**Background**

Survey crews must look closely at pipelines, cables and rock on the deep seabed, where free-swimming vehicles drift in the current and stir up silt. They need a tethered, tracked inspection robot with an arm that carries a camera.

**Goals**

- Work at 3,000 m, in sea water at 30 MPa with silt and grit; IP68.
- Drive at 0.3 km/h or more over mud and stones, pass over single rocks 300 mm high, and free itself when its underside grounds.
- Reach at least 1.1 m from the arm's first lifting joint, with a 5 kg tool in air. The tool face follows ISO 9409-1-50-4-M6.
- Make every motion in air too, so that crews can test it on deck.
- Let two people exchange a failed undercarriage drive on deck with hand tools, without dismantling the tracks.

**Constraints**

- Mass in air: 1,000 kg. Nominal width over the tracks: 1,650 mm, to suit the launch cradle.
- The surface cabinet is fed with 200 V AC and may draw 5 kW.
- The ship's winch holds 3,000 m of 14 mm aramid tether with three 2.5 mm² cores rated 3 kV and one optical fibre. Its working load is 20 kN, and it must be able to lift the robot.
- Two robots a year, at a build cost of about €400,000 each.
- The maker is a small marine machine shop with two fitters. Dedicated tooling may cost €5,000 in all.

## Design

**Getting off a rock**

The ground decides the layout. Two long fixed tracks would be simplest, but they'd need 300 mm of permanent clearance, and once the belly sits on a rock they can't lift it off. I choose four short tracks that each swing about a pivot at a corner of the frame, through full circles. Each is 356 mm from pivot to idler. Swung 60° down, they hold the lowest part of the body about 350 mm up.

The hard case is rising from flat, in air. I expect 1,095 kg, so a quarter of the weight on that lever asks 1,095 × 9.81 / 4 × 0.356 = 956 N m. The flipper's own weight helps a little and friction costs some; I take 1,000 N m.

Driving is easier. A track sprocket has 18 teeth of 44.45 mm pitch, 800 mm a turn, so 44°/s gives 0.35 km/h. At 400 N m on a 128 mm pitch radius each track pulls 3.1 kN. Four pull 12.5 kN, more than the robot weighs.

A motor inside each flipper would need a wet slip ring at 30 MPa. I put both motors on the frame instead: the track's shaft runs through the flipper's hollow one, and no cable crosses an endless joint. Two actuators in line on the pivot would take 446 of the 450 mm between the corner's back plate and the vehicle's middle, with nothing left for plugs. So the track actuator hangs under the frame on the pivot axis, and the flipper's sits 325 mm higher, its 100 mm neck passing through the 110 mm gap between the rails.

A chain joins it to the pivot, 12 teeth to 30. That also supplies the missing torque: 4.3 N m × 160 × 2.5 × 0.68 = 1,170 N m, which I rate at 1,150. The chain pulls 1,150 / 0.1215 = 9.5 kN, and 18.1 kN at the 2,200 N m peak, of 21 kN allowed. That takes a two-strand 16B, with a hardened 42CrMo4 pinion. A snub sprocket presses it further round the pinion, and a jockey takes up wear.

A sealed gearbox would need a large rotating seal and its own compensation at every corner. I leave the chain cases flooded, with vents and drains, and accept that the coated chain must be rinsed and greased after each job.

**Oil where things turn, air where they compute**

A dry actuator at 3,000 m would have its 70 mm shaft pushed in with 30 MPa × 3,848 mm² = 115 kN. Filled with oil at 50 kPa above the sea, it feels about 0.2 kN, and ordinary pressure lip seals will do. Three bought compensators of 0.7 l serve four actuators each. Some 4 l of oil shrinks by about 3 % in the pressure and cold at depth, or 0.12 l.

Each actuator holds a frameless motor, a 160:1 strain wave reducer with its own crossed rollers, a spring brake and an encoder board. Cost decides that tracks and flippers share one size, eight off. The tracks alone could do with a little less, but another size means more jigs and spares. The flipper brakes hold 5 × 160 × 2.5 = 2,000 N m with the power off.

Power and control electronics stay dry. One large bottle would need twice the diameter for the same length, 340 mm, and the frame is 285 mm deep. I use four of 170 mm, turned from thick 6061 tube. With a 134 mm bore the hoop stress is 2 × 30 × 85² / (85² − 67²) = 158 MPa, under 0.6 of yield. At the ends the bore is 140 mm, but the solid lids back the wall there. Three bottles lie across the frame and one behind the shoulder.

**Three kilometres of copper**

The tether's loop is about 48 Ω. Sending 4.5 kW at 200 V would take 22.5 A and lose 1,080 V, which is impossible. The cabinet therefore sends 2,400 V DC at 2 A, inside the cores' 3 kV, and loses 192 W. A potted converter makes 150 V for the drives and 24 V for control. One hybrid cable and one oil hose reach each actuator, the hose with couplings that shut when parted.

The tether ends in a bought potted grip that swings between two lugs. In a vertical 20 kN lift each lug takes 10 kN, 67.5 mm from its two dowels. That makes 11.7 kN a dowel. At 12 mm it would be 103 MPa in shear, and 316 stainless yields at about 118, so these dowels are 16 mm: 103 × (12 / 16)² = 58 MPa.

**An arm that must lift itself in air**

Slew, shoulder, elbow and wrist let the camera look along, under and round things. With 557 mm to the elbow, 537 to the wrist and 188 to the tool face, the reach is 1,282 mm. I estimate 282 N m at the shoulder with 5 kg, of 294 rated, and 112 of 140 at the elbow. Using the shoulder's actuator at the elbow as well would save a size, but its reducer is 4.2 kg heavier. At 557 mm that adds 23 N m and overloads the shoulder. So the outer joints get a smaller one.

The links are 6061 tubes of 110 and 90 mm, flooded through holes underneath, between laser-cut cheeks. At the 647 N m peak the upper tube's nominal stress is no more than about 35 MPa, even across its screw holes and flood holes.

**Made two at a time**

At two a year nothing earns a die. The frame is sawn S355 box section, welded, galvanised, tapped through jigs and painted, so the rails and cross members have drain and vent holes, and the posts open into the rails. Carrying the whole weight at mid-span between the pivots, the side rails would see about 33 MPa. Aluminium would save some 74 kg on the rails; I drew steel for its price and its tolerance of knocks, but the mass limit overrules that.

Most flat 6061 parts are laser-cut, then bored, milled or tapped. The chain case's two plates are milled, each alike on both faces, so one drawing of each serves all four corners. Housings, caps, shafts and bushes are turned; sprocket teeth are milled. Only the 68 rubber pads need a mould, a simple press one, in which each is vulcanised onto its steel shoe. Reducers, motors, chains, connectors, camera and compensators are bought.

**Together, and apart again**

Actuators are filled and pressure-tested on the bench. The corner cases go onto the finished frame, then the flipper shafts, chains and tracks. The actuators are lifted in from below onto floating splines, four M12 screws each. Bottles, arm, deck plate and cables follow. The deck's zinc anodes come last, because they bridge the bays that cables drop through.

A track actuator comes off once its guard is away. The flipper's lies above it, so the track's must come out first. Tracks and chain cases stay untouched.

**Against the brief**

- Depth and IP68: to be tested at 30 MPa. Wear by silt and grit isn't shown; seals, bushes and the open chains must be run in both. At 3,000 m the winch's 3,000 m of tether leave no length to drive with, so the buyer must be asked for a longer one, and its losses worked out.
- Speed: 0.35 km/h at the drives' rated speed; on mud and stones, to be tested.
- 300 mm rocks: clearance met, about 350 mm with the flippers 60° down; driving in that stance is to be tested. With the flippers flat the cases clear the floor by only 46 mm.
- Freeing itself, and moving in air: 1,000 of 1,150 N m with the weight shared evenly, to be tested. The arm loads the front flippers more. Their share with it stretched out must be worked out, and if that passes 1,150 N m, the arm must be drawn in before the robot rises. The heat of drives and power bottle on deck, without the sea to cool them, is still to be calculated. The chain's 21 kN must be confirmed by its supplier, as the peak uses 86 % of it.
- Reach: met, 1,282 mm. Tool face: met, with four M6 on a 50 mm circle, a 31.5 mm pilot and a 6 mm pin hole.
- Payload: to be tested; the shoulder has only 4 % to spare, on an estimate. Its moment must be summed again with the outer actuators' oil, which isn't drawn, and the links made lighter if it passes 294 N m.
- Drive exchange: missed for now. The layout allows it, with the flipper drive's extra step, but a drive may fail with its flipper lowered, which goes slack without the drive's brake and drops that corner. Nobody may work under the robot on a hook, so it needs four stands that lock to the frame, and a bolted stay to hold the flipper before its drive comes off. How the stands lock on, and how the stay holds a flipper at any angle, must be worked out, and the exchange then tested.
- Mass: missed, at an estimated 1,095 kg. The steel frame is most of the reason. It must become aluminium, with its posts, bars and pads, which save about 49 kg more: 1,095 − 74 − 49 = 972 kg. Its welds, threads, lifting points and the tether's post, which holds the dowels, must be worked out anew, and the robot weighed, as only 28 kg are in hand on an estimate, and the oil, which it leaves out, takes about 10 of them.
- Width: met, 1,650 mm nominal, plus about 1 mm of play a side.
- Supply: 4.8 kW enters the tether, which leaves the cabinet 200 W for its losses; to be tested. That asks an efficiency of 96 %, which its maker must confirm; otherwise the drives' current limits must come down.
- Tether lift: to be proof-loaded. Even without the screws' friction the dowels see 58 MPa, about half the shear yield of 316 stainless.
- Build cost and tooling: not costed, which must be done before release. The shared actuator, the unhanded plates and the single mould serve them; the aluminium frame will cost more than steel.

**Still heavy, and not yet safe to service**

The model that follows still has the steel frame, and lacks the gear for the drive exchange. Both hold up its release: the gear for safety's sake, and the frame because it can't be changed once welded.

design.py (build123d, millimetres) builds the pieces and their assembly, and ends with product, the parts list, where each made piece names the folder of its shop programs. Its other words: bodies: what moves as one, the first standing still; joins: how the copies of a body hold; joints: a tree, each at 0 in the pose drawn; stops: copies that meet at the end of a range; couples: gears, screws, belts and cables; order: each copy with the way it comes from, and how far; show: about six seconds of the product at work; yearly: how many are made in a year; spec: the ratings, loads, sizes and flows of such a product; drives: what moves each axis; tools: tool points with their payload; harnesses: wires and cables with their ends, holds and runs, cut to length. Part 1 of 5:

FILE: design.py
"""Tethered deep-water crawler: a box frame on four flipper tracks, with a four-axis camera arm. The front is -x."""
import math
from collections import defaultdict

from build123d import *


# ---------------------------------------------------------------- screws and fits
# All screws are A4-80, set with medium-strength threadlocker. Faces that are screwed together stay free of paint, so that the anodes reach
# every piece, and are closed wet with jointing compound.
PITCH = {3: 0.5, 4: 0.7, 5: 0.8, 6: 1, 8: 1.25, 10: 1.5, 12: 1.75, 16: 2}
CLEAR = {3: 3.4, 4: 4.5, 5: 5.5, 6: 6.6, 8: 9, 10: 11, 12: 13.5}  # ISO 273, medium
CAP_HEAD = {3: (5.5, 2.5), 4: (7, 3), 5: (8.5, 4), 6: (10, 5), 8: (13, 6), 10: (16, 8), 12: (18, 10)}  # ISO 4762: head, key
BUTTON_HEAD = {5: (9.5, 3), 6: (10.5, 4), 8: (14, 5), 10: (17.5, 6)}  # ISO 7380: head, key
SUNK_KEY, SUNK_HEAD = {4: 2.5, 5: 3, 6: 4, 8: 5}, 2.24  # ISO 10642: key; head in diameters
PLAY = 0.05  # off a pilot or a shaft's seat
WET_PLAY = 0.2  # in a water-lubricated bush
PIVOT_PLAY = 0.3  # in the flipper's two large bushes, which the deep sea shrinks by 0.13
PRESS = 0.1  # on a plastic bush; cold and depth slacken it, so each bush's flange is also shut in, and the pivot's are pinned
REAMED = 0.01  # a dowel's hole is so much over where it slides in, and under where it is pressed
PIN_D, PIN_L, DOWEL_D, DOWEL_L, SHORT_DOWEL_L = 6, 16, 12, 32, 24  # ISO 2338
SHOULDER_SCREW = {8: (6, 11, 13, 5.5, 4), 10: (8, 13, 16, 7, 5)}  # ISO 7379: thread, its length, head, its height, key
BONDED_SEAL, BONDED_T = {5: (5.7, 9), 6: (6.7, 11)}, 1  # bore, outside
NUT, THIN_NUT_H = {6: (10, 5.2), 8: (13, 6.8)}, 4  # ISO 4032: flats, height; ISO 4035, M8
LEAD_IN = 0.5
EDGE_BREAK = 0.3  # on the cut edges of pieces that are too long to tumble

# ---------------------------------------------------------------- track (u along the flipper, v across it, w out from the middle plane)
LINK, TRACK_TEETH, TRACK_LINKS = 44.45, 18, 34  # BS 4116 conveyor chain
TRACK_CHAIN = dict(roller=17, inside=15, plate=4, high=25)
LUG_H, LUG_L, LUG_W, LUG_T, LUG_HOLES, LUG_NUT = 26, 40, 86, 6, 64, 6.5  # with DIN 929 weld nuts
IDLER_U = LINK * (TRACK_LINKS - TRACK_TEETH) / 2
TRACK_R = LINK / 2 / math.sin(math.pi / TRACK_TEETH)
SHOE_WAY = round(TRACK_R * math.cos(math.pi / TRACK_TEETH) + LUG_H, 1)
TRACK_W = 720
TOOTH_W, TREAD_T, IDLER_HUB, TREAD_SEAT, TREAD_PCD = 14, 12, 100, 50, 76
SHOE_L, SHOE_W, SHOE_T = 84, 210, 10
PAD_H, PAD_BASE, PAD_TOP, PAD_R, PAD_BEVEL, PAD_END = 25, 74, 56, 8, 32, 16
WELL_D, WELL_DRAFT = 19, 0.5  # through a pad to each of its shoe's screws, shut by a bung
FLIPPER_ANGLE = 28.5
PLATE_T, PLATE_GAP, PLATE_R, PLATE_WAIST, PLATE_END, PLATE_NOSE, PLATE_PILOT = 12, 146, 136, 260, 425, 72, 70
PLATE_IN, PLATE_OUT = TRACK_W - PLATE_GAP / 2, TRACK_W + PLATE_GAP / 2
HUB_PCD, HUB_SCREWS, HUB_FLANGE, HUB_FLANGE_T = 160, 8, 186, 14
SPACER_U, SPACER_V, SPACER_T, SPACER_H = (138, 198), 94, 25, 20
SKID_R, SKID_IN, SKID_TO, SKID_T, SKID_ROW, SKID_U = SHOE_WAY - 0.6, 108, 280, 12, 122, (60, 235)
SKID_LIP, SKID_PLAY = 8, 0.3  # its lip over the plate's rim
SKID_PIN, SKID_HOLE = 8, 10  # ISO 7379 shoulder screw, in a coarse hole to ISO 273
GUIDE_U, GUIDE_V, GUIDE_RIM, GUIDE_T = (306, 390), 55, 15, 15
AXLE_D, AXLE_END, AXLE_FLATS, JACK_SLOT = 30, 24, 20, 12
SLACKEN, IDLER_TRAVEL, JOCKEY_TRAVEL = 8, 16, 24  # inward to close a new chain; outward to take up 2 % of wear
IDLER_STUD, JOCKEY_STUD, STUD_OUT = 150, 125, 13
JACK_BLOCK, JACK_BLOCK_L, JACK_SCREWS = 16, 80, 56
SHAFT_D, SEAT_D, SQUARE, SHAFT_FLOAT, PINION_FLOAT = 45, 35, 36, 1.5, 0.5
SPLINE_MODULE, SPLINE_TEETH, SPLINE_ANGLE, SPLINE_PLAY = 1.25, 34, 25, 0.3  # an involute spline, with a gear hob's angle and depth
SPLINE_ROOT, SPLINE_BORE, SPLINE_MAJOR = (SPLINE_MODULE * (SPLINE_TEETH + k) for k in (-2.5, -2, 2.2))
SPLINE_L, SPLINE_NECK, SPLINE_NECK_L, SPLINE_RELIEF, SPLINE_RELIEF_L = 25, 39, 18, 47, 3  # room for the hob and for the broach's chips
SPROCKET_HUB, SPROCKET_HUB_L = 88, 60
BUSH_D, BUSH_L, BUSH_FLANGE, BUSH_FLANGE_T = 55, 24, 66, 5
END_DISC, END_DISC_T, END_SCREWS = 60, 6, 18
BADGE_U, BADGE = 172, (124, 42, 1.5)
DISC_ANODE, DISC_ANODE_T, DISC_ANODES = 50, 20, 76

# ---------------------------------------------------------------- frame
FRAME_L, FRAME_W, RAIL_W, RAIL_WALL, RAIL_R = 1490, 860, 45, 5, 6
UPPER_H, POST_H, LOWER_H = 75, 110, 100
FRAME_H = UPPER_H + POST_H + LOWER_H
PIVOT_X, DECK_V = 592, 455
END_X, SIDE_Y = (FRAME_L - RAIL_W) / 2, (FRAME_W - RAIL_W) / 2
CROSS_X = 2 * PIVOT_X - END_X
END_POST_Y, SIDE_POST_X = 295, 275
STRINGER_Y, STRINGER_H, STRINGER_HOLES = 165, 30, 140
BEARER_Y, BEARER, RIB_X = 272, 30, (78, 215, 335)
RIB_L = SIDE_Y - RAIL_W / 2 - BEARER_Y - BEARER / 2
RIB_Y = BEARER_Y + (BEARER + RIB_L) / 2
CRADLE_Y, CRADLE_W, CRADLE_H = (-110, 180), 40, 20
CASE_PAD, CASE_PAD_V, CASE_PAD_U = (270, 60, 20), (220, 410), (-110, 0, 110)
DRAIN, DRAIN_FROM_END, POST_DRAIN = 13, 50, 20  # zinc, and later the sea, runs through every tube
RESERVOIR_D, RESERVOIR_L, RESERVOIR_H, RESERVOIR_FOOT, RESERVOIR_SCREWS = 100, 200, 54, 6, 260
OUTLETS, OUTLET_H, HOSE_D, SPOUT_L, SPOUT_Z = (-70, -25, 25, 70), 12, 6, 22, 14
ARM_RESERVOIR_X, ARM_RESERVOIR_DROP = -280, 220  # inside the far side rail
COUPLING_HEX, COUPLING_HEX_H, COUPLING_M, COUPLING_PITCH, COUPLING_H = 19, 4, 12, 1, 11.5
EYE_X, EYE_BOSS = 195, 25
DECK_PLATE, DECK_SCREWS = (810, 574, 3), (-380, 0, 380)
SIDE_PANEL, FRONT_PANEL = (630, 112, 2), (580, 104, 2)
ANODE, ANODE_STUD, ANODE_STUD_IN = (150, 50, 25), 130, 20

# ---------------------------------------------------------------- chain case (u toward the vehicle's end, v up from the pivot)
CASE_R, CASE_IN, CASE_TOP, CASE_KINK, CASE_CORNER = 140, -237, 440, 205, 25
BACK_W, BACK_T, COVER_W, COVER_T = FRAME_W / 2 + CASE_PAD[2], 20, 572, 20
BAND_T, BAND_ROWS, BAND_EDGE, BAND_SPLIT = 3, COVER_W + COVER_T / 2 - BACK_W - BACK_T / 2, COVER_T / 2, 40
END_WALL_V, INNER_WALL_V, SLANT_AT = (200, 263, 326, 408), (235, 394), (50, 130)
PAN_DRAIN, PAN_DRAINS = 20, (70, 90, 110)  # degrees down from the end wall
VENT_D, VENT_ROWS, VENT_STEP, VENT_FROM, VENTS, INNER_VENT_V = 32, 52, 56, 84, 6, 388
PINION_V, JOCKEY_U = DECK_V - UPPER_H - POST_H / 2, -152  # the jockey as set for a new chain
SNUB = (27, 198)  # a fixed sprocket outside the loop, which wraps the chain 127 degrees round the pinion
HOOD_END, HOOD_NOTCH, HOOD_TONGUE = PINION_V - JACK_BLOCK_L / 2, PINION_V + JACK_BLOCK_L / 2 + 1, BAND_ROWS - JACK_BLOCK - 2
CHAIN_PITCH, WHEEL_TEETH, PINION_TEETH, CHAIN_LINKS, CHAIN_W = 25.4, 30, 12, 56, (BACK_W + BACK_T + COVER_W) / 2  # ISO 606 16B-2
STRANDS = (-15.94, 15.94)
FLIPPER_CHAIN = dict(roller=15.88, inside=17.02, plate=3.8, high=21, strands=STRANDS)
CHAIN_TOOTH_W, WHEEL_HUB, WHEEL_WAIST, PINION_HUB = 16, 128, 166, 68
PINION_D, PINION_SQUARE, PINION_CORNER, NECK_BUSH_FLANGE = 50, 40, 5, 62
LINK_WINDOW, LINK_WINDOW_AT, LINK_WINDOW_ANGLE = (60, 28), (-140, 62), 103.5  # on the chain's long run, behind the track
JOCKEY_HUB, JOCKEY_BORE, JOCKEY_BUSH_L, JOCKEY_FLANGE, JOCKEY_FLANGE_T = 48, 35, 26, 44, 2.5
PIVOT_D, PIVOT_BORE, PIVOT_COLLAR, PIVOT_BUSH_FLANGE, THRUST_T, END_FLOAT = 90, 50, 104, 130, 6, 0.3
PIVOT_BOSS_D, PIVOT_BOSS_PCD, PIVOT_BOSS_BORE, BUSH_PIN_V = 170, 146, 90, -57
PIVOT_END, PIVOT_CORNER = 80, 12  # the inner journal, as wide as the wheel's square
WHEEL_PIN, WHEEL_PIN_L, WHEEL_PIN_W, WHEEL_PINS, THRUST_BORE = 10, 25, 557, 4, 104  # ISO 7379 shoulder screws
RING_D, RING_BORE, RING_T, RING_PILOT, RING_PCD = 104, 62, 5, 72, 88
NECK_W, NECK_D, NECK_FLANGE_T, NECK_PILOT, NECK_PILOT_L, NECK_PCD = 362, 100, 20, 58, 5, 80
PILLARS, PILLAR_W, PILLAR_T, PILLAR_SCREWS = ((-102, 150), (117, 150)), 90, 40, 60
GUARD_U, GUARD_T, GUARD_W, GUARD_TOP_W, GUARD_TIP_W, GUARD_LOW, GUARD_KEEL = 135, 10, 170, 270, 445, -50, -125
GUARD_PORT, GUARD_TIE_V = 130, 130  # the plug is drawn through the port
GUARD_HOLES = ((228, 0, 50), (308, 0, 50), (228, 70, 32), (228, 125, 22), (380, -18, 22))
GUARD_FOOT, GUARD_SCREW_U, GUARD_SCREW_W, PAD_T = 25, 122, (200, 250), 12

# ---------------------------------------------------------------- arm (x forward along each link, y up, z to the far side)
ARM_X, SHOULDER_H, UPPER_ARM, FOREARM, CRANK, TOOL_X = -620, 362, 557, 518, 141, 188
UPPER_ANGLE, FORE_ANGLE, WRIST_ANGLE = 43.5, -2, -30
BASE_FRONT, BASE_BACK, BASE_W, BASE_T = 120, -140, 380, 12
WALL_Z, WALL_T, WALL_FRONT, WALL_BACK, PEDESTAL_H, MOUNT_T = 104, 12, 95, -130, 204, 10
WALL_FEET, TOP_SCREWS = (70, -20, -110), (-75, 0, 75)
BUTTRESS_W, BUTTRESS_H, BUTTRESS_SCREWS = 68, 135, (25, 105)
BRACKET_FROM, BRACKET_TO, BRACKET_TOP, BRACKET_LOW, BRACKET_SCREWS = -90, -360, 180, 90, ((-112, 160), (-112, 110))
TURRET_L, TURRET_T, TURRET_SCREWS, WEB_H, RUN_GAP = 150, 20, (-56, -28, 0, 28, 56), 42, 2
TURRET_Y = PEDESTAL_H + RUN_GAP
WEB_X, WEB_SCREWS, OVERHANG = TURRET_L / 2 - 2, (10, 30), 3
SHOULDER_R, SHOULDER_T, BRIDGE_X, BRIDGE_T, BRIDGE_SCREWS = 70, 10, 140, 20, range(-55, 56, 22)
SHOULDER_STOP = (33, -93)  # a screw's head on the near yoke, which the cheek meets 3 degrees below its range
CHEEK_R, CHEEK_T, CRANK_X = 50, 8, 150
CHANNEL_H, CHANNEL_WALL, CHANNEL_SCREWS = 45, 16, (14, 34)
UPPER_TUBE, FORE_TUBE, TUBE_WALL = 110, 90, 3
FOOT_D, FOOT_H, COLLAR_H, SPIGOT_H = 76, 8, 4, 45
TUBE_END_WALL = 2.75  # where a tube is bored for its spigots
TUBE_SCREWS, TUBE_SCREW_Z = 8, 15
UPPER_HOLES, FORE_HOLES = (3, 36, 95), (4, 26, 52)  # they flood and drain a tube from below: count, diameter, pitch
ARM_ANODE, ARM_ANODE_T, YOKE_ANODE, CHEEK_ANODE, CHANNEL_ANODE = 40, 13, (20, -114), (95, -48), (52, 0)
TOOL_PCD, TOOL_PILOT = 50, 31.5  # ISO 9409-1-50-4-M6, with its 6 H7 pin hole
TOOL_PIN, TOOL_PIN_OUT = (TOOL_PCD / 2, 0), 6
ROOT_FOOT_D, ROOT_FOOT_PCD, ROOT_FOOT_SCREWS = 100, 70, 6  # the upper arm on the shoulder, M8
FOOT_X, SADDLE_FLOOR = 64, 21  # a tube's saddle: its foot from the axis of the drum, its floor from that foot
CAMERA_Y, CAMERA_D, CAMERA_FROM, CAMERA_TO, CLAMP_X, CLAMP_L, CLAMP_H, CLAMP_SCREWS = 104, 56, 140, 216, 176, 50, 36, 76
LIGHT = (48, 60, 3)  # the ring of LEDs round the camera's window

# ---------------------------------------------------------------- pressure bottles (z out of the socket end, y up)
BOTTLE_D, BOTTLE_BORE, BOTTLE_L, LID_T, LID_SPIGOT, LID_PCD, LID_SCREWS = 170, 140, 430, 25, 22, 155, 6
BOTTLE_WAIST = 134  # the bore between the lids
LID_RING, LID_CORD, LID_GROOVES, LID_GROOVE_W = 134, 3.5, (7, 15), 4.6  # NBR of 90 Shore A
LID_LEAD, LID_LEAD_L, LID_SCREW_L, LID_JACKS = 142.2, 3.5, 45, 3  # a lead-in of 17 degrees; three M6 threads push a lid off
PORT_R, PORT_M, PORT_PITCH = 46, 16, 1.5
PORTS = [(PORT_R * math.cos(math.radians(a)), PORT_R * math.sin(math.radians(a))) for a in (90, 150, 210, 30, 330)] + [(0, 0)]
TRAY_Y, TRAY_T, TRAY_W, TRAY_L, TRAY_FOOT, TRAY_DROP, TRAY_SCREWS = -34, 4, 109, 325, 52, 29, ((-14, -55), (14, -55))
TRAY_BEND, TRAY_NECK, TRAY_TIE_Z = 5, 30, -120
BED_W, BED_L, BED_R, BED_SCREWS = 80, 160, BOTTLE_WAIST / 2 - PLAY, (30, 130)
SERVO_BOARD, CONTROL_BOARD, ENCODER_BOARD, BOARD_T, BOARD_RIM = (104, 170), (84, 170), (32, 46), 1.6, 5
SERVO_CELLS, MODEM, MODEM_AT, FIBRE_H = [(x, y) for y in (-52, 14) for x in (-25.5, 25.5)], (20, 46, 14), (-24, 29), 7
MODULE, MODULES, GAP_PAD_T = (35, 30, 14), [(x - 6.8, y + 22) for x, y in SERVO_CELLS], 1  # under the servo board
TALL_STANDOFF = MODULE[2] + GAP_PAD_T
BOARD_Z, STANDOFF, SUPPLY, SUPPLY_FEET = -250, 8, (90, 40, 220), (60, 180)
SADDLE_L, SADDLE_T, SADDLE_DROP, SADDLE_TOP, SADDLE_SCREWS, STRAP_T = 224, 20, 95, -8, 204, 2
LINER_T, LINER_SQUEEZE = 2, 0.4
STRAP_R = BOTTLE_D / 2 + LINER_T - LINER_SQUEEZE
BOTTLE_X, BOTTLE_Y, ARM_BOTTLE_X = 250, -180, -375
SOCKET_HEX, SOCKET_BARREL, SOCKET_H, SOCKET_TAIL, PLUG_L, ANGLE_PLUG_L, ANGLE_PLUG_Z = 8, 18, 24, 4, 72, 42, 32
SOCKET_SPIGOT, SOCKET_FLANGE, SOCKET_SCREWS = 15, (42, 21, 4.5), 32  # on an actuator
TETHER_HEX, TETHER_BARREL, TETHER_SLEEVE = 30, 26, 40
TIE_MOUNT, TIE_MOUNT_H, TIE_SCREWS = (38, 14, 4), 6, 27
EARTH_IN, EARTH_OUT, EARTH_RING = (52, 0), (0, -48), 1.5

# ---------------------------------------------------------------- tether termination (x along the tether, z along its trunnions)
TETHER_D, TETHER_TAIL_D, TETHER_Y, TETHER_OUT, TETHER_SWING = 14, 10, -140, 45, (-25, 95)  # the trunnions behind the frame; degrees above level
TETHER_POST_W, TETHER_LUG_H, TETHER_LUG_T, TETHER_LUG_R, TETHER_SCREWS, TETHER_DOWELS = 65, 96, 12, 42, 22, 64
TETHER_DOWEL_D, TETHER_DOWEL_L = 16, 28  # ISO 2338; 58 MPa in shear at 20 kN
GRIP_D, GRIP_BLOCK, GRIP_L, GRIP_HEEL, GRIP_SPAN, STIFFENER_L, STIFFENER_TIP = 58, 45, 80, (15, 35), 92, 400, 18
GRIP_PIN, GRIP_SEAT, GRIP_FLANGE = 45, 50, 58  # the tail's plug passes through a trunnion's bush

# ---------------------------------------------------------------- actuators (z toward the output, 0 at the reducer's seat)
RATIO, CORD, GLAND, GLAND_W = 160, 2, 3.2, 2.7
BEARING_BORE, BEARING_D, BEARING_W, BULKHEAD = 25, 37, 7, 10  # 6805
BEARING_SEAT, JOURNAL_D, BEARING_FLOAT = BEARING_D + 0.02, BEARING_BORE + 0.01, 0.5  # G7, k5: the reducer locates the shaft, and the outer ring floats
TAIL_D, TAIL_FLAT, ROD_D, ROD_SEAT, ROD_BUSH, ROD_BUSH_L = 14, 6, 6, 7, 8, 6
POLE_RING, POLE_RING_T, MAGNET_GAP, MAGNET_D, MAGNET_T, MAGNET_SUNK = 30, 3, 1.4, 4, 2, 0.6
TRUNNION_D, TRUNNION_BORE, TRUNNION_WALL, TRUNNION_BUSH, REAR_T, REAR_SPIGOT = 70, 56, 10, 78, 6, 7
PORT_X, BOARD_POSTS, LEAD_HOLE, LEAD_SLEEVE, BOSS_D = 16, 38, 10, 6, 100
FLANGE_SCREWS, MOUNT_SCREWS, REAR_SCREWS = 12, 6, 4
FRONT_SPIGOT, SEALS, SEAL_STOP, SEAL_LEAD, SEAL_LEAD_L = 7, 2, 2, 3, 3.5  # the hub's lead-in is 23 degrees
DRIVE_FLANGE, DRIVE_FLANGE_D, DRIVE_FLANGE_T, DRIVE_SCREWS = 208, 268, 22, 170  # a square flange for four M12
BLEED_Z, BLEED_FLAT, BLEED_LAND, CAP_BLEED_ANGLE = 16, 1, 8, 75


class Actuator:
    """The sizes of one oil-filled rotary actuator, and the levels that follow from them."""

    def __init__(self, **sizes):
        self.__dict__.update(sizes)
        self.winding_top = -self.depth - 1.5
        self.stack_top = self.winding_top - (self.winding - self.stack) / 2
        self.stack_low = self.stack_top - self.stack
        self.wall_top = self.winding_top - self.winding - 1.5
        self.wall_low = self.wall_top - BULKHEAD
        self.brake_low = self.wall_low - self.brake_l
        self.board_z = self.brake_low - STANDOFF
        self.magnet_z = self.board_z + MAGNET_GAP
        self.end = self.board_z - self.room
        self.rear = self.end - REAR_T
        self.port_z = self.rear - self.trunnion
        self.chamber = self.rear_ring + GLAND
        self.skirt = self.front_ring + GLAND
        self.seal_z = self.face + self.boss - SEAL_STOP - SEALS * self.seal[2]
        self.pilot = self.shaft + 6
        self.width, self.middle = self.face - self.rear, (self.face + self.rear) / 2


BIG_MOTOR = dict(motor=115, stack=25, winding=38, gap_d=87, rotor_bore=72, rim=2.8, lead_r=49, brake_d=83, brake_l=24, brake_pcd=74, brake_screw=(4, 30))
DRIVE = Actuator(name="Drive", od=205, tail=150, flange=195, flange_t=16, pcd=180, flange_screw=(6, 60), body=160, depth=44, shaft=62, bore=52,
                 out_z=32, out_d=134, out_pcd=100, out_screw=(8, 16), out_screws=12, in_z=-52, in_d=70, in_pcd=61, in_screw=(4, 35), hub_flange=118, hub_t=10,
                 hub_sink=3, hub_end=66, seal=(70, 90, 7), face=58, boss=6, room=16, bleeds=4, front_ring=192, rear_ring=120, rear_pcd=137, trunnion=16, **BIG_MOTOR)
ROOT = Actuator(name="Root", od=185, tail=185, flange=175, flange_t=14, pcd=158, flange_screw=(6, 55), body=140, depth=40, shaft=55, bore=46,
                out_z=30, out_d=118, out_pcd=88, out_screw=(6, 16), out_screws=16, in_z=-48, in_d=64, in_pcd=55, in_screw=(4, 35), hub_flange=102, hub_t=8,
                hub_sink=3, hub_end=62, seal=(70, 90, 7), face=50, boss=8, mount_pcd=124, mount_m=8, room=12, bleeds=2, front_ring=172, rear_ring=160, rear_pcd=174, trunnion=24,
                square=58, link_pcd=50, link_screws=8, link_m=8, **BIG_MOTOR)
TIP = Actuator(name="Tip", od=146, tail=146, flange=138, flange_t=10, pcd=124, flange_screw=(5, 55), body=110, depth=28, shaft=40, bore=32,
               out_z=26, out_d=88, out_pcd=66, out_screw=(5, 12), out_screws=12, in_z=-34, in_d=47, in_pcd=39, in_screw=(3, 20), hub_flange=78, hub_t=5,
               hub_sink=0, hub_end=51, seal=(50, 62, 5), face=49, boss=0, room=10.5, bleeds=2, front_ring=135, rear_ring=120, rear_pcd=134, trunnion=16,
               square=38, link_pcd=28, link_screws=4, link_m=8,
               motor=85, stack=13, winding=24, gap_d=63, rotor_bore=51, rim=2.2, lead_r=34.5, brake_d=56, brake_l=15, brake_pcd=48, brake_screw=(3, 20))
TENON = 3  # an arm hub's driving square stands so deep in its pocket
TENON_RELIEF = 0.3  # its shoulders stay clear of the plate, so that only the screwed face bears
SHOULDER_SPAN, TIP_SPAN = ROOT.width + 2 * (MOUNT_T + RUN_GAP), TIP.width + 2 * RUN_GAP

# ---------------------------------------------------------------- drawing helpers
UP, DOWN, EAST, WEST, NORTH, SOUTH = (0, 0, 1), (0, 0, -1), (1, 0, 0), (-1, 0, 0), (0, 1, 0), (0, -1, 0)
ABOVE, BELOW = (Align.CENTER, Align.CENTER, Align.MIN), (Align.CENTER, Align.CENTER, Align.MAX)
BOTH = (-1, 1)


def polar(r, angle, centre=(0, 0)):
    return centre[0] + r * math.cos(math.radians(angle)), centre[1] + r * math.sin(math.radians(angle))


def circle(d, count, start=0, centre=(0, 0)):
    return [polar(d / 2, start + 360 * k / count, centre) for k in range(count)]


def corners(x, y):
    return [(i * x / 2, j * y / 2) for i in BOTH for j in BOTH]


def level(spots, z):
    return [(x, y, z) for x, y in spots]


def outline(*points, plane=Plane.XY):
    """A polygon; a third number rounds that corner."""
    with BuildSketch(plane) as sketch:
        with BuildLine():
            Polyline(*[p[:2] for p in points], close=True)
        make_face()
        for x, y, radius in (p for p in points if len(p) > 2):
            fillet(sketch.vertices().sort_by_distance((x, y, 0))[0], radius)
    return sketch.sketch


def turned(*points):
    """The half section of a turned piece from (diameter, z) corners; a third number chamfers that corner."""
    spots, path = [Vector(p[0] / 2, p[1]) for p in points], []
    for k, (spot, point) in enumerate(zip(spots, points)):
        neighbours = spots[k - 1], spots[(k + 1) % len(spots)]
        path += [spot + (n - spot).normalized() * point[2] for n in neighbours] if len(point) > 2 else [spot]
    return outline(*[(p.X, p.Y) for p in path], plane=Plane.XZ)


def drill(spots, out, d, depth):
    """Holes into a face that looks along out."""
    with Locations(*[Plane(spot, z_dir=out) for spot in spots]):
        Cylinder(d / 2, depth, align=BELOW, mode=Mode.SUBTRACT)


def tap(spots, out, m, engaged):
    """Blind threads, with run-out beyond the screw's tip."""
    drill(spots, out, m, math.ceil(engaged + 3.5 * PITCH[m]))


def counterbore(spots, out, m, through):
    drill(spots, out, CLEAR[m], through)
    drill(spots, out, CAP_HEAD[m][0] + 1, m + 0.5)


def countersink(spots, out, m, through):
    drill(spots, out, CLEAR[m], through)
    with Locations(*[Plane(spot, z_dir=out) for spot in spots]):
        Cone(m / 2, SUNK_HEAD * m / 2, (SUNK_HEAD - 1) * m / 2, align=BELOW, mode=Mode.SUBTRACT)


def tie_threads(piece):
    """Two M4 threads for each tie mount that the wiring puts on this piece."""
    for seat in TIE_SEATS[piece]:
        tap([tuple(point(seat, spot)) for spot in circle(TIE_SCREWS, 2)], tuple(way(seat, UP)), 4, 6)


def flats(across, z, length, count=4, start=90):
    """Flats on a round; four leave a driving square."""
    with Locations((0, 0, z)), PolarLocations(across, count, start):
        Box(across, 2 * across, length, align=ABOVE, mode=Mode.SUBTRACT)


def radial(d, z, count, start=0):
    """Evenly spaced spots on a round, each with the way that it looks."""
    return [((x * d / 2, y * d / 2, z), (x, y, 0)) for x, y in circle(2, count, start)]


def spline_flanks(low, high, play=0):
    """Three points on each involute flank between two diameters, anticlockwise from the tooth on the x axis."""
    pitch_d, pressure = SPLINE_MODULE * SPLINE_TEETH, math.radians(SPLINE_ANGLE)

    def half_tooth(d):
        roll = math.acos(pitch_d * math.cos(pressure) / d)
        return math.degrees((math.pi * SPLINE_MODULE / 2 - play) / pitch_d + math.tan(pressure) - pressure - math.tan(roll) + roll)

    return [[polar(d / 2, 360 * k / SPLINE_TEETH + side * half_tooth(d)) for d in (high, (low + high) / 2, low)[::side]] for k in range(SPLINE_TEETH) for side in BOTH]


def spline(low, high, z, play=0):
    flanks = spline_flanks(low, high, play)
    with BuildSketch(Plane.XY.offset(z)) as teeth:
        with BuildLine():
            for flank, following in zip(flanks, flanks[1:] + flanks[:1]):
                ThreePointArc(*flank)
                Line(flank[-1], following[0])
        make_face()
    return teeth.sketch


def pitch_radius(pitch, teeth):
    return pitch / 2 / math.sin(math.pi / teeth)


def chain_pins(wheels, pitch, links, seat):
    """The pins of a chain that runs anticlockwise round wheels (centre, teeth), with negative teeth outside the loop; the first wheel has a roller's seat at that angle."""
    radii, runs = [pitch_radius(pitch, teeth) for _, teeth in wheels], []
    for k, (centre, _) in enumerate(wheels):
        n = (k + 1) % len(wheels)
        span = Vector(wheels[n][0]) - Vector(centre)
        angle = math.degrees(math.atan2(span.Y, span.X) + math.asin((radii[k] - radii[n]) / span.length)) - 90
        runs.append((angle, Vector(polar(radii[k], angle, centre)), Vector(polar(radii[n], angle, wheels[n][0]))))
    wraps = [(runs[k][0] - runs[k - 1][0]) % math.copysign(360, teeth) * teeth / 360 for k, (_, teeth) in enumerate(wheels)]
    step = sum((b - a).length for _, a, b in runs) / (links - sum(wraps))
    pins, s = [], round((seat - runs[-1][0]) * wheels[0][1] / 360, 6) % 1
    for k, (centre, teeth) in enumerate(wheels):
        while s < wraps[k]:
            pins.append(Vector(polar(radii[k], runs[k - 1][0] + s * 360 / teeth, centre)))
            s += 1
        _, a, b = runs[k]
        s -= wraps[k]
        while s * step < (b - a).length:
            pins.append(a + (b - a).normalized() * s * step)
            s += 1
        s -= (b - a).length / step
    return pins[:links]


def chain_links(pins):
    """Each link's place: x along the chain, y out of the loop."""
    return [Location((p + q) / 2, math.degrees(math.atan2(p.Y - q.Y, p.X - q.X))) for p, q in zip(pins, pins[1:] + pins[:1])]


TRACK_PINS = chain_pins([((0, 0), TRACK_TEETH), ((IDLER_U, 0), TRACK_TEETH)], LINK, TRACK_LINKS, 0)
FLIPPER_PINS = chain_pins([((0, 0), WHEEL_TEETH), (SNUB, -PINION_TEETH), ((0, PINION_V), PINION_TEETH), ((JOCKEY_U, PINION_V), PINION_TEETH)], CHAIN_PITCH, CHAIN_LINKS, -FLIPPER_ANGLE)
SHOES = [link * Rot(-90, 0, 0) * Pos(0, 0, LUG_H) for link in chain_links(TRACK_PINS)[1::2]]
PAD_CORNER = PAD_TOP / 2 - PAD_R * math.tan(math.atan2(PAD_H, (PAD_BASE - PAD_TOP) / 2) / 2)
PIVOT_Z = PAD_R - min((Rot(0, 0, -FLIPPER_ANGLE) * shoe * Pos(i * PAD_CORNER, 0, SHOE_T + PAD_H - PAD_R)).position.Y for shoe in SHOES for i in BOTH)
DECK = PIVOT_Z + DECK_V
SLANT = math.degrees(math.atan2(CASE_KINK, CASE_IN) + math.acos(CASE_R / math.hypot(CASE_IN, CASE_KINK)))  # the way the case's slanted wall looks
SLANT_L = math.dist((CASE_IN, CASE_KINK), polar(CASE_R, SLANT))
SLANT_SCREWS = [polar(s, SLANT + 90, (CASE_IN, CASE_KINK)) for s in SLANT_AT]


# ================================================================ frame
def box_section(length, height, mitred=False):
    """It lies along x; y is the outside of the frame."""
    with BuildPart() as tube:
        with BuildSketch(Plane.YZ):
            RectangleRounded(RAIL_W, height, RAIL_R)
            RectangleRounded(RAIL_W - 2 * RAIL_WALL, height - 2 * RAIL_WALL, RAIL_R - RAIL_WALL, mode=Mode.SUBTRACT)
        extrude(amount=length / 2 + mitred * RAIL_W, both=True)
        if mitred:
            long, short = length / 2 + RAIL_W, length / 2 - RAIL_W
            extrude(outline((-short, -RAIL_W), (short, -RAIL_W), (long, RAIL_W), (-long, RAIL_W)), height, both=True, mode=Mode.INTERSECT)
    return tube.part


def rail(name, length, height, posts=0, eyes=False):
    """A flooded tube, drained and vented at both ends. Rails that carry posts are mitred, and open into them; the lower ones drain them right through."""
    end = length / 2 - DRAIN_FROM_END
    with BuildPart() as tube:
        add(box_section(length, height, mitred=bool(posts)))
        drill([(i * end, 0, -height / 2) for i in BOTH], DOWN, DRAIN, RAIL_WALL)
        drill([(i * end, -RAIL_W / 2, height / 2 - DRAIN) for i in BOTH], SOUTH, DRAIN, RAIL_WALL)
        if posts:
            drill([(i * posts, 0, -height / 2) for i in BOTH], DOWN, POST_DRAIN, height if height == LOWER_H else RAIL_WALL)
        if eyes:
            drill([(i * EYE_X, 0, height / 2) for i in BOTH], UP, EYE_BOSS, height)
        tie_threads(name)
    return tube.part


def make_upper_side_rail():
    return rail("Upper side rail", 2 * END_X, UPPER_H, SIDE_POST_X, eyes=True)


def make_lower_side_rail():
    return rail("Lower side rail", 2 * END_X, LOWER_H, SIDE_POST_X)


def make_upper_end_rail():
    return rail("Upper end rail", 2 * SIDE_Y, UPPER_H, END_POST_Y)


def make_lower_end_rail():
    return rail("Lower end rail", 2 * SIDE_Y, LOWER_H, END_POST_Y)


def make_upper_cross_member():
    return rail("Upper cross member", FRAME_W - 2 * RAIL_W, UPPER_H)


def make_lower_cross_member():
    return rail("Lower cross member", FRAME_W - 2 * RAIL_W, LOWER_H)


def make_post():
    return box_section(POST_H, UPPER_H)


def make_stringer():
    with BuildPart() as bar:
        Box(END_X - CROSS_X - RAIL_W, RAIL_W, STRINGER_H)
        drill([(i * STRINGER_HOLES / 2, 0, STRINGER_H / 2) for i in BOTH], UP, 10, STRINGER_H)
    return bar.part


def tapped_bar(size, m, holes):
    with BuildPart() as bar:
        Box(*size)
        drill([(x, 0, size[2] / 2) for x in holes], UP, m, min(size[2], 2.5 * m))
    return bar.part


def make_deck_bearer():
    return tapped_bar((2 * CROSS_X - RAIL_W, BEARER, BEARER), 6, DECK_SCREWS)


def make_deck_rib():
    return tapped_bar((RIB_L, BEARER, BEARER), 6, [0])


def make_guard_pad():
    return tapped_bar((GUARD_TOP_W - GUARD_W - GUARD_T, GUARD_FOOT, PAD_T), 8, [w - sum(GUARD_SCREW_W) / 2 for w in GUARD_SCREW_W])


def make_compensator_pad():
    return tapped_bar((RESERVOIR_SCREWS + GUARD_FOOT, GUARD_FOOT, PAD_T), 8, [i * RESERVOIR_SCREWS / 2 for i in BOTH])


def make_cradle_bar():
    with BuildPart() as bar:
        Box(2 * CROSS_X - RAIL_W, CRADLE_W, CRADLE_H)
        drill([(k * BOTTLE_X + i * SADDLE_SCREWS / 2, 0, CRADLE_H / 2) for k in (-1, 0, 1) for i in BOTH], UP, 6, CRADLE_H)
        drill([(BOTTLE_X / 2, 0, CRADLE_H / 2)], UP, 6, CRADLE_H)  # the frame's earth stud
    return bar.part


def make_case_pad():
    """A corner's two pads are welded on while clamped to one flat jig plate, and are drilled through it afterwards."""
    with BuildPart() as pad:
        Box(*CASE_PAD)
        drill([(u, 0, CASE_PAD[2] / 2) for u in CASE_PAD_U], UP, 12, CASE_PAD[2])
    return pad.part


def make_tether_post():
    """Stands between the rear rails. Its dowels take the tether's pull, and its rear face stops the grip both ways."""
    with BuildPart() as post:
        Box(RAIL_W, POST_H, TETHER_POST_W)
        for k in BOTH:
            tap(level(circle(TETHER_SCREWS, 2, 90), k * TETHER_POST_W / 2), (0, 0, k), 10, 18)
            drill(level(circle(TETHER_DOWELS, 2, 90), k * TETHER_POST_W / 2), (0, 0, k), TETHER_DOWEL_D - REAMED, TETHER_DOWEL_L - TETHER_LUG_T + 1)
    return post.part


TETHER_POST_AT = (-TETHER_OUT - RAIL_W / 2, 0)


def make_tether_lug():
    back, half = -TETHER_OUT - RAIL_W, TETHER_LUG_H / 2
    with BuildPart() as lug:
        extrude(outline((back, -half, 5), (TETHER_LUG_R, -half, TETHER_LUG_R), (TETHER_LUG_R, half, TETHER_LUG_R), (back, half, 5)), TETHER_LUG_T, UP)
        drill([(0, 0, TETHER_LUG_T)], UP, GRIP_SEAT, TETHER_LUG_T)
        drill(level(circle(TETHER_SCREWS, 2, 90, TETHER_POST_AT), TETHER_LUG_T), UP, CLEAR[10], TETHER_LUG_T)
        drill(level(circle(TETHER_DOWELS, 2, 90, TETHER_POST_AT), TETHER_LUG_T), UP, TETHER_DOWEL_D + REAMED, TETHER_LUG_T)
    return lug.part


def make_eye_boss():
    with BuildPart() as boss:
        revolve(turned((0, 0), (EYE_BOSS - 0.2, 0, 1), (EYE_BOSS - 0.2, -UPPER_H - 6, 1), (0, -UPPER_H - 6)), Axis.Z)
        tap([(0, 0, 0)], UP, 16, 27)
    return boss.part


def panel(size, radius, holes=()):
    with BuildPart() as sheet:
        with BuildSketch():
            RectangleRounded(size[0], size[1], radius)
        extrude(amount=size[2])
        if holes:
            drill(level(holes, size[2]), UP, 7.5, size[2])  # coarse, for threads in a weldment
    return sheet.part


def make_deck_plate():
    return panel(DECK_PLATE, 8, [(x, j * BEARER_Y) for x in DECK_SCREWS for j in BOTH])


def make_side_panel():
    return panel(SIDE_PANEL, 3)


def make_front_panel():
    return panel(FRONT_PANEL, 3)


# ================================================================ actuators
def bleed_ports(a):
    return radial(a.tail - 2 * BLEED_FLAT, a.end + BLEED_Z, a.bleeds, 90)


CAP_BLEED_Z = ROOT.seal_z - 3
CAP_BLEED = radial(ROOT.od - 2 * BLEED_FLAT, CAP_BLEED_Z, 1, CAP_BLEED_ANGLE)
DRIVE_HOLES = corners(DRIVE_SCREWS, DRIVE_SCREWS)


def housing(a):
    """Reducer seat, stator seat and bearing seat are bored in one chucking; brake and board lie behind the bulkhead.
    The skirt reaches over the reducer's flange to the front cap's O-ring, so the whole reducer lies in oil. One bleed port lies on top, one below."""
    lip, floor, winding_room = a.flange_t + FRONT_SPIGOT - 0.2, -a.depth - 1, a.motor - 2 * a.rim
    seat_low = a.wall_top - BEARING_W - BEARING_FLOAT
    skirt = [(a.skirt, 0), (a.skirt, lip - 1.5), (a.skirt + 1.2, lip), (a.od, lip, LEAD_IN)]
    steps = [(a.od, -24, 2), (a.body + 16, -24), (a.body + 16, floor - 10, 2), (a.tail, floor - 10)] if a.tail < a.od else []
    with BuildPart() as case:
        revolve(turned(*skirt, *steps, (a.tail, a.end, LEAD_IN), (a.chamber, a.end, 1), (a.chamber, a.wall_low),
                       (BEARING_D - 3, a.wall_low), (BEARING_D - 3, seat_low), (BEARING_SEAT, seat_low), (BEARING_SEAT, a.wall_top, LEAD_IN),
                       (winding_room, a.wall_top), (winding_room, a.stack_low), (a.motor + PLAY, a.stack_low), (a.motor + PLAY, floor, LEAD_IN),
                       (a.body, floor), (a.body, 0, LEAD_IN)), Axis.Z)
        tap(level(circle(a.pcd, FLANGE_SCREWS), 0), UP, a.flange_screw[0], 12)
        tap(level(circle(a.rear_pcd, REAR_SCREWS, 45), a.end), DOWN, 4, 10)
        drill(level(circle(a.brake_pcd, 3), a.wall_low), DOWN, a.brake_screw[0], BULKHEAD)
        drill([(-a.lead_r, 0, a.wall_low)], DOWN, LEAD_HOLE, BULKHEAD)
        flats(a.tail - 2 * BLEED_FLAT, a.end, BLEED_Z + BLEED_LAND, a.bleeds)
        for spot, out in bleed_ports(a):
            drill([spot], out, 6, (a.tail - a.chamber) / 2)
        if a is TIP:
            tap([(a.od / 2, y, a.middle + z) for y, z in circle(TOOL_PCD, 4, 45)], EAST, 6, 13)
            drill([(a.od / 2, 0, a.middle)], EAST, DOWEL_D - REAMED, SHORT_DOWEL_L / 2)
        tie_threads(a.name + " housing")
    return case.part


def turned_front_cap(a):
    """Its two shaft seals go in from inside, against a shoulder that the oil presses them onto and that keeps grit off them."""
    top, spigot, groove, rim = a.face + a.boss, a.skirt - 0.1, a.flange_t + 2, a.flange_t + FRONT_SPIGOT
    shaft, seal, _ = a.seal
    boss = [(BOSS_D - PLAY, a.face), (BOSS_D - PLAY, top, LEAD_IN)] if a.boss else []
    edge = [(a.od, a.face - DRIVE_FLANGE_T), (DRIVE_FLANGE_D, a.face - DRIVE_FLANGE_T, 1), (DRIVE_FLANGE_D, a.face, 1)] if a is DRIVE else [(a.od, a.face, 2)]
    with BuildPart() as cap:
        revolve(turned((spigot, a.flange_t, LEAD_IN), (spigot, groove), (a.front_ring, groove), (a.front_ring, groove + GLAND_W), (spigot, groove + GLAND_W), (spigot, rim),
                       (a.od, rim, LEAD_IN), *edge, *boss, (shaft + 1, top, LEAD_IN), (shaft + 1, top - SEAL_STOP), (seal, top - SEAL_STOP), (seal, a.seal_z + 1), (seal + 0.8, a.seal_z),
                       (a.hub_flange + 3, a.seal_z), (a.hub_flange + 3, a.out_z), (a.body, a.out_z), (a.body, a.flange_t, LEAD_IN)), Axis.Z)
    return cap.part


def front_cap(a):
    """A drive is screwed on from behind, through the corners of its flange. The slew stands upright, so a root cap has a bleed port."""
    m = a.flange_screw[0]
    with BuildPart() as cap:
        add(turned_front_cap(a))
        drill(level(circle(a.pcd, FLANGE_SCREWS), a.face), UP, CLEAR[m], a.face)
        drill(level(circle(a.pcd, FLANGE_SCREWS), a.face), UP, BONDED_SEAL[m][1] + 0.5, m + 0.5 + BONDED_T)
        if a is DRIVE:
            flats(DRIVE_FLANGE, a.face - DRIVE_FLANGE_T, DRIVE_FLANGE_T)
            drill(level(DRIVE_HOLES, a.face), UP, CLEAR[12], DRIVE_FLANGE_T)
        if a is ROOT:
            tap(level(circle(a.mount_pcd, MOUNT_SCREWS, 30), a.face), UP, a.mount_m, 10)
            flats(a.od - 2 * BLEED_FLAT, CAP_BLEED_Z - BLEED_LAND, a.face, 1, CAP_BLEED_ANGLE)
            for spot, out in CAP_BLEED:
                tap([spot], out, 6, 9)
                drill([spot], out, 4.5, (a.od - a.hub_flange) / 2)
    return cap.part


def rear_cap(a):
    """Its hollow trunnion carries the far cheek, the socket and the oil coupling."""
    spigot, top, groove, floor = a.chamber - 0.1, a.end + REAR_SPIGOT, a.end + 2, a.port_z + TRUNNION_WALL
    with BuildPart() as cap:
        revolve(turned((0, a.port_z), (TRUNNION_D - PLAY, a.port_z, 1), (TRUNNION_D - PLAY, a.rear), (a.tail, a.rear, LEAD_IN), (a.tail, a.end, LEAD_IN),
                       (spigot, a.end), (spigot, groove), (a.rear_ring, groove), (a.rear_ring, groove + GLAND_W), (spigot, groove + GLAND_W), (spigot, top, LEAD_IN),
                       (a.rear_ring - 6, top), (a.rear_ring - 6, a.end), (TRUNNION_BORE, a.end, 2), (TRUNNION_BORE, floor), (0, floor)), Axis.Z)
        drill([(-PORT_X, 0, a.port_z)], DOWN, PORT_M, TRUNNION_WALL)
        drill([(PORT_X, 0, a.port_z)], DOWN, SOCKET_SPIGOT, TRUNNION_WALL)
        tap(level(circle(SOCKET_SCREWS, 2, 90, (PORT_X, 0)), a.port_z), DOWN, 4, 5.5)
        countersink(level(circle(a.rear_pcd, REAR_SCREWS, 45), a.rear), DOWN, 4, REAR_T)
    return cap.part


def turned_hub(a, stock=0):
    """The seals run on a ground, hard-chromed land, with so much stock on its diameter. A cone leads them onto it, and a tenon stays under their lips."""
    low, flange, land, nose, floor = a.out_z - 2.5, a.out_z + a.hub_t, a.seal[0] + stock, a.seal[0] - SEAL_LEAD, a.hub_end - SPLINE_L
    socket = [(SPLINE_BORE, a.hub_end, 1), (SPLINE_BORE, floor + SPLINE_RELIEF_L), (SPLINE_RELIEF, floor + SPLINE_RELIEF_L), (SPLINE_RELIEF, floor), (0, floor)]
    tenon = [(nose, a.hub_end + TENON, LEAD_IN), (0, a.hub_end + TENON)]
    with BuildPart() as hub:
        revolve(turned((0, low), (a.pilot - PLAY, low, LEAD_IN), (a.pilot - PLAY, a.out_z), (a.hub_flange, a.out_z, LEAD_IN), (a.hub_flange, flange, LEAD_IN),
                       (land, flange), (land, a.hub_end - SEAL_LEAD_L), (nose, a.hub_end), *(socket if a is DRIVE else tenon)), Axis.Z)
    return hub.part


def output_hub(a):
    """A drive hub has a splined socket for its shaft, packed with grease; an arm hub has a square tenon for its cheek."""
    screws, m = level(circle(a.out_pcd, a.out_screws), a.out_z + a.hub_t), a.out_screw[0]
    with BuildPart() as hub:
        add(turned_hub(a))
        drill(screws, UP, CLEAR[m], a.hub_t)
        if a.hub_sink:
            drill(screws, UP, CAP_HEAD[m][0] + 1, a.hub_sink)
        drill([(0, 0, a.out_z - 2.5)], DOWN, ROD_D + 0.1, ROD_SEAT)
        if a is DRIVE:
            extrude(spline(SPLINE_ROOT, SPLINE_MAJOR, a.hub_end), SPLINE_L - 1, DOWN, mode=Mode.SUBTRACT)
        else:
            flats(a.square - PLAY, a.hub_end - TENON_RELIEF, TENON + TENON_RELIEF)
            tap(level(link_screws(a), a.hub_end + TENON), UP, a.link_m, 13)
    return hub.part


def link_screws(a):
    return circle(a.link_pcd, a.link_screws, 180 / a.link_screws)


def rotor_shaft(a):
    """Hollow for the encoder rod; the flat on its tail drives the brake disc."""
    drum, back, journal = a.rotor_bore - PLAY, a.stack_low - 2, a.wall_top - BEARING_W - 1
    with BuildPart() as shaft:
        revolve(turned((ROD_BUSH, a.in_z + 4), (a.bore - PLAY, a.in_z + 4, LEAD_IN), (a.bore - PLAY, a.in_z), (drum, a.in_z, LEAD_IN), (drum, a.stack_low),
                       (a.rotor_bore + 4, a.stack_low), (a.rotor_bore + 4, back), (BEARING_BORE + 3, back), (BEARING_BORE + 3, a.wall_top), (JOURNAL_D, a.wall_top),
                       (JOURNAL_D, journal, LEAD_IN), (TAIL_D - PLAY, journal), (TAIL_D - PLAY, a.magnet_z, LEAD_IN), (ROD_BUSH, a.magnet_z)), Axis.Z)
        drill(level(circle(a.in_pcd, 3), a.in_z), UP, CLEAR[a.in_screw[0]], a.in_z - back)
        with Locations((TAIL_FLAT + TAIL_D / 2, 0, journal - 1)):
            Box(TAIL_D, TAIL_D, a.width, align=BELOW, mode=Mode.SUBTRACT)
    return shaft.part


def encoder_rod(a):
    """It bottoms in the hub, runs in a bush in the rotor shaft's tail, and centres its magnet in a pocket."""
    end = a.magnet_z + MAGNET_SUNK
    with BuildPart() as rod:
        with Locations((0, 0, end)):
            Cylinder(ROD_D / 2, a.out_z - 2.5 + ROD_SEAT - end, align=ABOVE)
        drill([(0, 0, end)], DOWN, MAGNET_D + 0.1, MAGNET_T)
    return rod.part


def make_drive_housing():
    return housing(DRIVE)


def make_root_housing():
    return housing(ROOT)


def make_tip_housing():
    return housing(TIP)


def make_drive_front_cap():
    return front_cap(DRIVE)


def make_root_front_cap():
    return front_cap(ROOT)


def make_tip_front_cap():
    return front_cap(TIP)

def make_drive_rear_cap():
    return rear_cap(DRIVE)


def make_root_rear_cap():
    return rear_cap(ROOT)


def make_tip_rear_cap():
    return rear_cap(TIP)


def make_drive_output_hub():
    return output_hub(DRIVE)


def make_root_output_hub():
    return output_hub(ROOT)


def make_tip_output_hub():
    return output_hub(TIP)


def make_drive_rotor_shaft():
    return rotor_shaft(DRIVE)


def make_root_rotor_shaft():
    return rotor_shaft(ROOT)


def make_tip_rotor_shaft():
    return rotor_shaft(TIP)


def make_drive_encoder_rod():
    return encoder_rod(DRIVE)


def make_root_encoder_rod():
    return encoder_rod(ROOT)


def make_tip_encoder_rod():
    return encoder_rod(TIP)


# ================================================================ chain case
CASE_ROOM = COVER_W - BACK_W - BACK_T
PILLAR_HOLES = [(u, v + j * PILLAR_SCREWS / 2) for u, v in PILLARS for j in BOTH]
JOCKEY_L = CASE_ROOM - 2 * (JOCKEY_FLANGE_T + END_FLOAT)


def axle_slot(u, v, travel):
    """The slot that an axle's end slides in; travel has the sign of the way that tightens the chain."""
    with BuildSketch() as slot:
        with Locations((u + (travel - math.copysign(SLACKEN, travel)) / 2, v)):
            RectangleRounded(AXLE_END + SLACKEN + abs(travel), AXLE_FLATS + 0.4, 5.5)
    return slot.sketch


def stud_slot(edge, v, stud):
    """The narrow slot from a plate's edge that a jack stud of that length lies in."""
    with BuildSketch() as slot:
        with Locations((edge, v)):
            Rectangle(2 * (stud - STUD_OUT - JACK_BLOCK + SLACKEN), JACK_SLOT)
    return slot.sketch


def case_plate(thick):
    """What back plate and cover share. Both are alike on their two faces, so they serve all four corners.
    The chain's connecting link is pressed in, and out again, through their two windows."""
    middle = thick / 2
    with BuildPart() as plate:
        with BuildSketch():
            with BuildLine():
                FilletPolyline((CASE_R, 0), (CASE_R, CASE_TOP), (CASE_IN, CASE_TOP), (CASE_IN, CASE_KINK), polar(CASE_R, SLANT), radius=CASE_CORNER)
                ThreePointArc(polar(CASE_R, SLANT), (0, -CASE_R), (CASE_R, 0))
            make_face()
        extrude(amount=thick, dir=UP)
        extrude(axle_slot(JOCKEY_U, PINION_V, -JOCKEY_TRAVEL), thick, mode=Mode.SUBTRACT)
        extrude(stud_slot(CASE_IN, PINION_V, JOCKEY_STUD), thick, mode=Mode.SUBTRACT)
        with BuildSketch():
            with Locations(LINK_WINDOW_AT):
                SlotOverall(*LINK_WINDOW, rotation=LINK_WINDOW_ANGLE)
        extrude(amount=thick, mode=Mode.SUBTRACT)
        drill([(0, 0, thick)], UP, BOSS_D, thick)
        drill(level(PILLAR_HOLES, thick), UP, CLEAR[10], thick)
        drill(level(PILLARS, thick), UP, DOWEL_D + REAMED, thick)
        drill([(*SNUB, thick)], UP, AXLE_END + REAMED, thick)
        tap([(CASE_R, v, middle) for v in (BAND_SPLIT / 2, *END_WALL_V)], EAST, 6, 9)
        tap([(CASE_IN, v, middle) for v in (*INNER_WALL_V, PINION_V - JACK_SCREWS / 2, PINION_V + JACK_SCREWS / 2)], WEST, 6, 14)
        tap(level(SLANT_SCREWS, middle), (*polar(1, SLANT), 0), 6, 9)
    return plate.part


def make_case_back():
    with BuildPart() as plate:
        add(case_plate(BACK_T))
        drill([(0, PINION_V, BACK_T)], UP, NECK_PILOT, BACK_T)
        drill(level(circle(NECK_PCD, MOUNT_SCREWS, 0, (0, PINION_V)), BACK_T), UP, CLEAR[10], BACK_T)
        drill(level(circle(PIVOT_BOSS_PCD, MOUNT_SCREWS), BACK_T), UP, 10, BACK_T)
        drill(level(DRIVE_HOLES, BACK_T), UP, 12, BACK_T)
        drill([(u, v, BACK_T) for u in CASE_PAD_U for v in CASE_PAD_V], UP, CLEAR[12], BACK_T)
    return plate.part


def make_case_cover():
    with BuildPart() as plate:
        add(case_plate(COVER_T))
        drill([(0, PINION_V, COVER_T)], UP, RING_PILOT, COVER_T)
        drill(level(circle(RING_PCD, 4, 45, (0, PINION_V)), COVER_T), UP, 6, COVER_T)
        drill([(0, BUSH_PIN_V, COVER_T)], UP, PIN_D - REAMED, COVER_T)
    return plate.part


def make_case_hood():
    """Its inner wall ends in a tongue between the jack blocks, so it lifts off and leaves the tension alone."""
    rows, out, rim = [j * BAND_ROWS / 2 for j in BOTH], CASE_R + BAND_T, CASE_IN - BAND_T
    with BuildPart() as hood:
        extrude(outline((CASE_R, BAND_SPLIT + 1), (out, BAND_SPLIT + 1), (out, CASE_TOP + BAND_T, CASE_CORNER + BAND_T), (rim, CASE_TOP + BAND_T, CASE_CORNER + BAND_T),
                        (rim, HOOD_END), (CASE_IN, HOOD_END), (CASE_IN, CASE_TOP, CASE_CORNER), (CASE_R, CASE_TOP, CASE_CORNER)), BAND_ROWS / 2 + BAND_EDGE, both=True)
        with Locations(*[(CASE_IN, HOOD_END, j * (HOOD_TONGUE / 2 + JACK_BLOCK)) for j in BOTH]):
            Box(4 * BAND_T, 2 * (HOOD_NOTCH - HOOD_END), 2 * JACK_BLOCK, mode=Mode.SUBTRACT)
        drill([(out, v, z) for v in END_WALL_V for z in rows], EAST, CLEAR[6], BAND_T)
        drill([(out, VENT_FROM + k * VENT_STEP, j * VENT_ROWS / 2) for k in range(VENTS) for j in BOTH], EAST, VENT_D, BAND_T)
        drill([(rim, INNER_WALL_V[1], z) for z in rows], WEST, CLEAR[6], BAND_T)
        drill([(rim, INNER_VENT_V, j * VENT_ROWS / 2) for j in BOTH], WEST, VENT_D, BAND_T)
    return hood.part


def make_case_pan():
    """Silt and brine leave through the holes under the wheel."""
    rows, out, rim = [j * BAND_ROWS / 2 for j in BOTH], CASE_R + BAND_T, CASE_IN - BAND_T
    knee = CASE_KINK - BAND_T * math.tan(math.radians(SLANT - 180) / 2)
    with BuildPart() as pan:
        with BuildSketch():
            with BuildLine():
                for r, u, v in ((CASE_R, CASE_IN, CASE_KINK), (out, rim, knee)):
                    ThreePointArc(polar(r, SLANT), (0, -r), (r, 0))
                    FilletPolyline(polar(r, SLANT), (u, v), (u, HOOD_END - 1), radius=CASE_CORNER + r - CASE_R)
                Polyline((CASE_R, 0), (CASE_R, BAND_SPLIT), (out, BAND_SPLIT), (out, 0))
                Line((CASE_IN, HOOD_END - 1), (rim, HOOD_END - 1))
            make_face()
        extrude(amount=BAND_ROWS / 2 + BAND_EDGE, both=True)
        drill([(out, BAND_SPLIT / 2, z) for z in rows], EAST, CLEAR[6], BAND_T)
        drill([(*polar(BAND_T, SLANT, spot), z) for spot in SLANT_SCREWS for z in rows], (*polar(1, SLANT), 0), CLEAR[6], BAND_T)
        drill([(rim, INNER_WALL_V[0], z) for z in rows], WEST, CLEAR[6], BAND_T)
        for angle in PAN_DRAINS:
            drill([(*polar(out, -angle), j * VENT_ROWS / 2) for j in BOTH], (*polar(1, -angle), 0), PAN_DRAIN, 2 * BAND_T)
    return pan.part


def make_case_pillar():
    """Stands on edge between back plate and cover. Its dowels line up the two plates' bores and carry the vehicle's weight across."""
    with BuildPart() as pillar:
        Box(CASE_ROOM, PILLAR_W, PILLAR_T)
        for i in BOTH:
            tap([(i * CASE_ROOM / 2, j * PILLAR_SCREWS / 2, 0) for j in BOTH], (i, 0, 0), 10, 15)
            drill([(i * CASE_ROOM / 2, 0, 0)], (i, 0, 0), DOWEL_D - REAMED, DOWEL_L / 2 + 1)
    return pillar.part


def bush(bore, seat, length, flange, flange_t, closed=0, pivot=False):
    """A flanged, water-lubricated bush that is pressed into its seat; the flange lies under z = 0. A pin through a pivot bush's flange keeps it from turning,
    and its thrust face is relieved, so that the wheel runs on it only outside its square hole."""
    running = bore + (PIVOT_PLAY if pivot else WET_PLAY)
    inside = [(0, length), (0, length - closed), (running, length - closed)] if closed else [(running, length, LEAD_IN)]
    mouth = [(running, 1 - flange_t, LEAD_IN), (THRUST_BORE, 1 - flange_t), (THRUST_BORE, -flange_t)] if pivot else [(running, -flange_t, LEAD_IN)]
    with BuildPart() as sleeve:
        revolve(turned(*mouth, (flange, -flange_t), (flange, 0), (seat + PRESS, 0), (seat + PRESS, length, LEAD_IN), *inside), Axis.Z)
        if pivot:
            drill([(0, BUSH_PIN_V, 0)], UP, PIN_D + 0.4, flange_t)
    return sleeve.part


HUB_FROM, HUB_TO = CHAIN_W + STRANDS[0] - CHAIN_TOOTH_W / 2, COVER_W - THRUST_T - END_FLOAT
PIVOT_FROM, PIVOT_BOSS_W = BACK_W + 10, BACK_W + BACK_T + NECK_FLANGE_T


def make_outer_pivot_bush():
    return bush(PIVOT_D, BOSS_D, COVER_T + 1, PIVOT_BUSH_FLANGE, THRUST_T, pivot=True)


def make_inner_pivot_bush():
    """Its flange meets the wheel's plain face, and takes the flipper's inward thrust."""
    return bush(PIVOT_END, PIVOT_BOSS_BORE, PIVOT_BOSS_W - PIVOT_FROM, PIVOT_BUSH_FLANGE, HUB_FROM - END_FLOAT - PIVOT_BOSS_W, pivot=True)
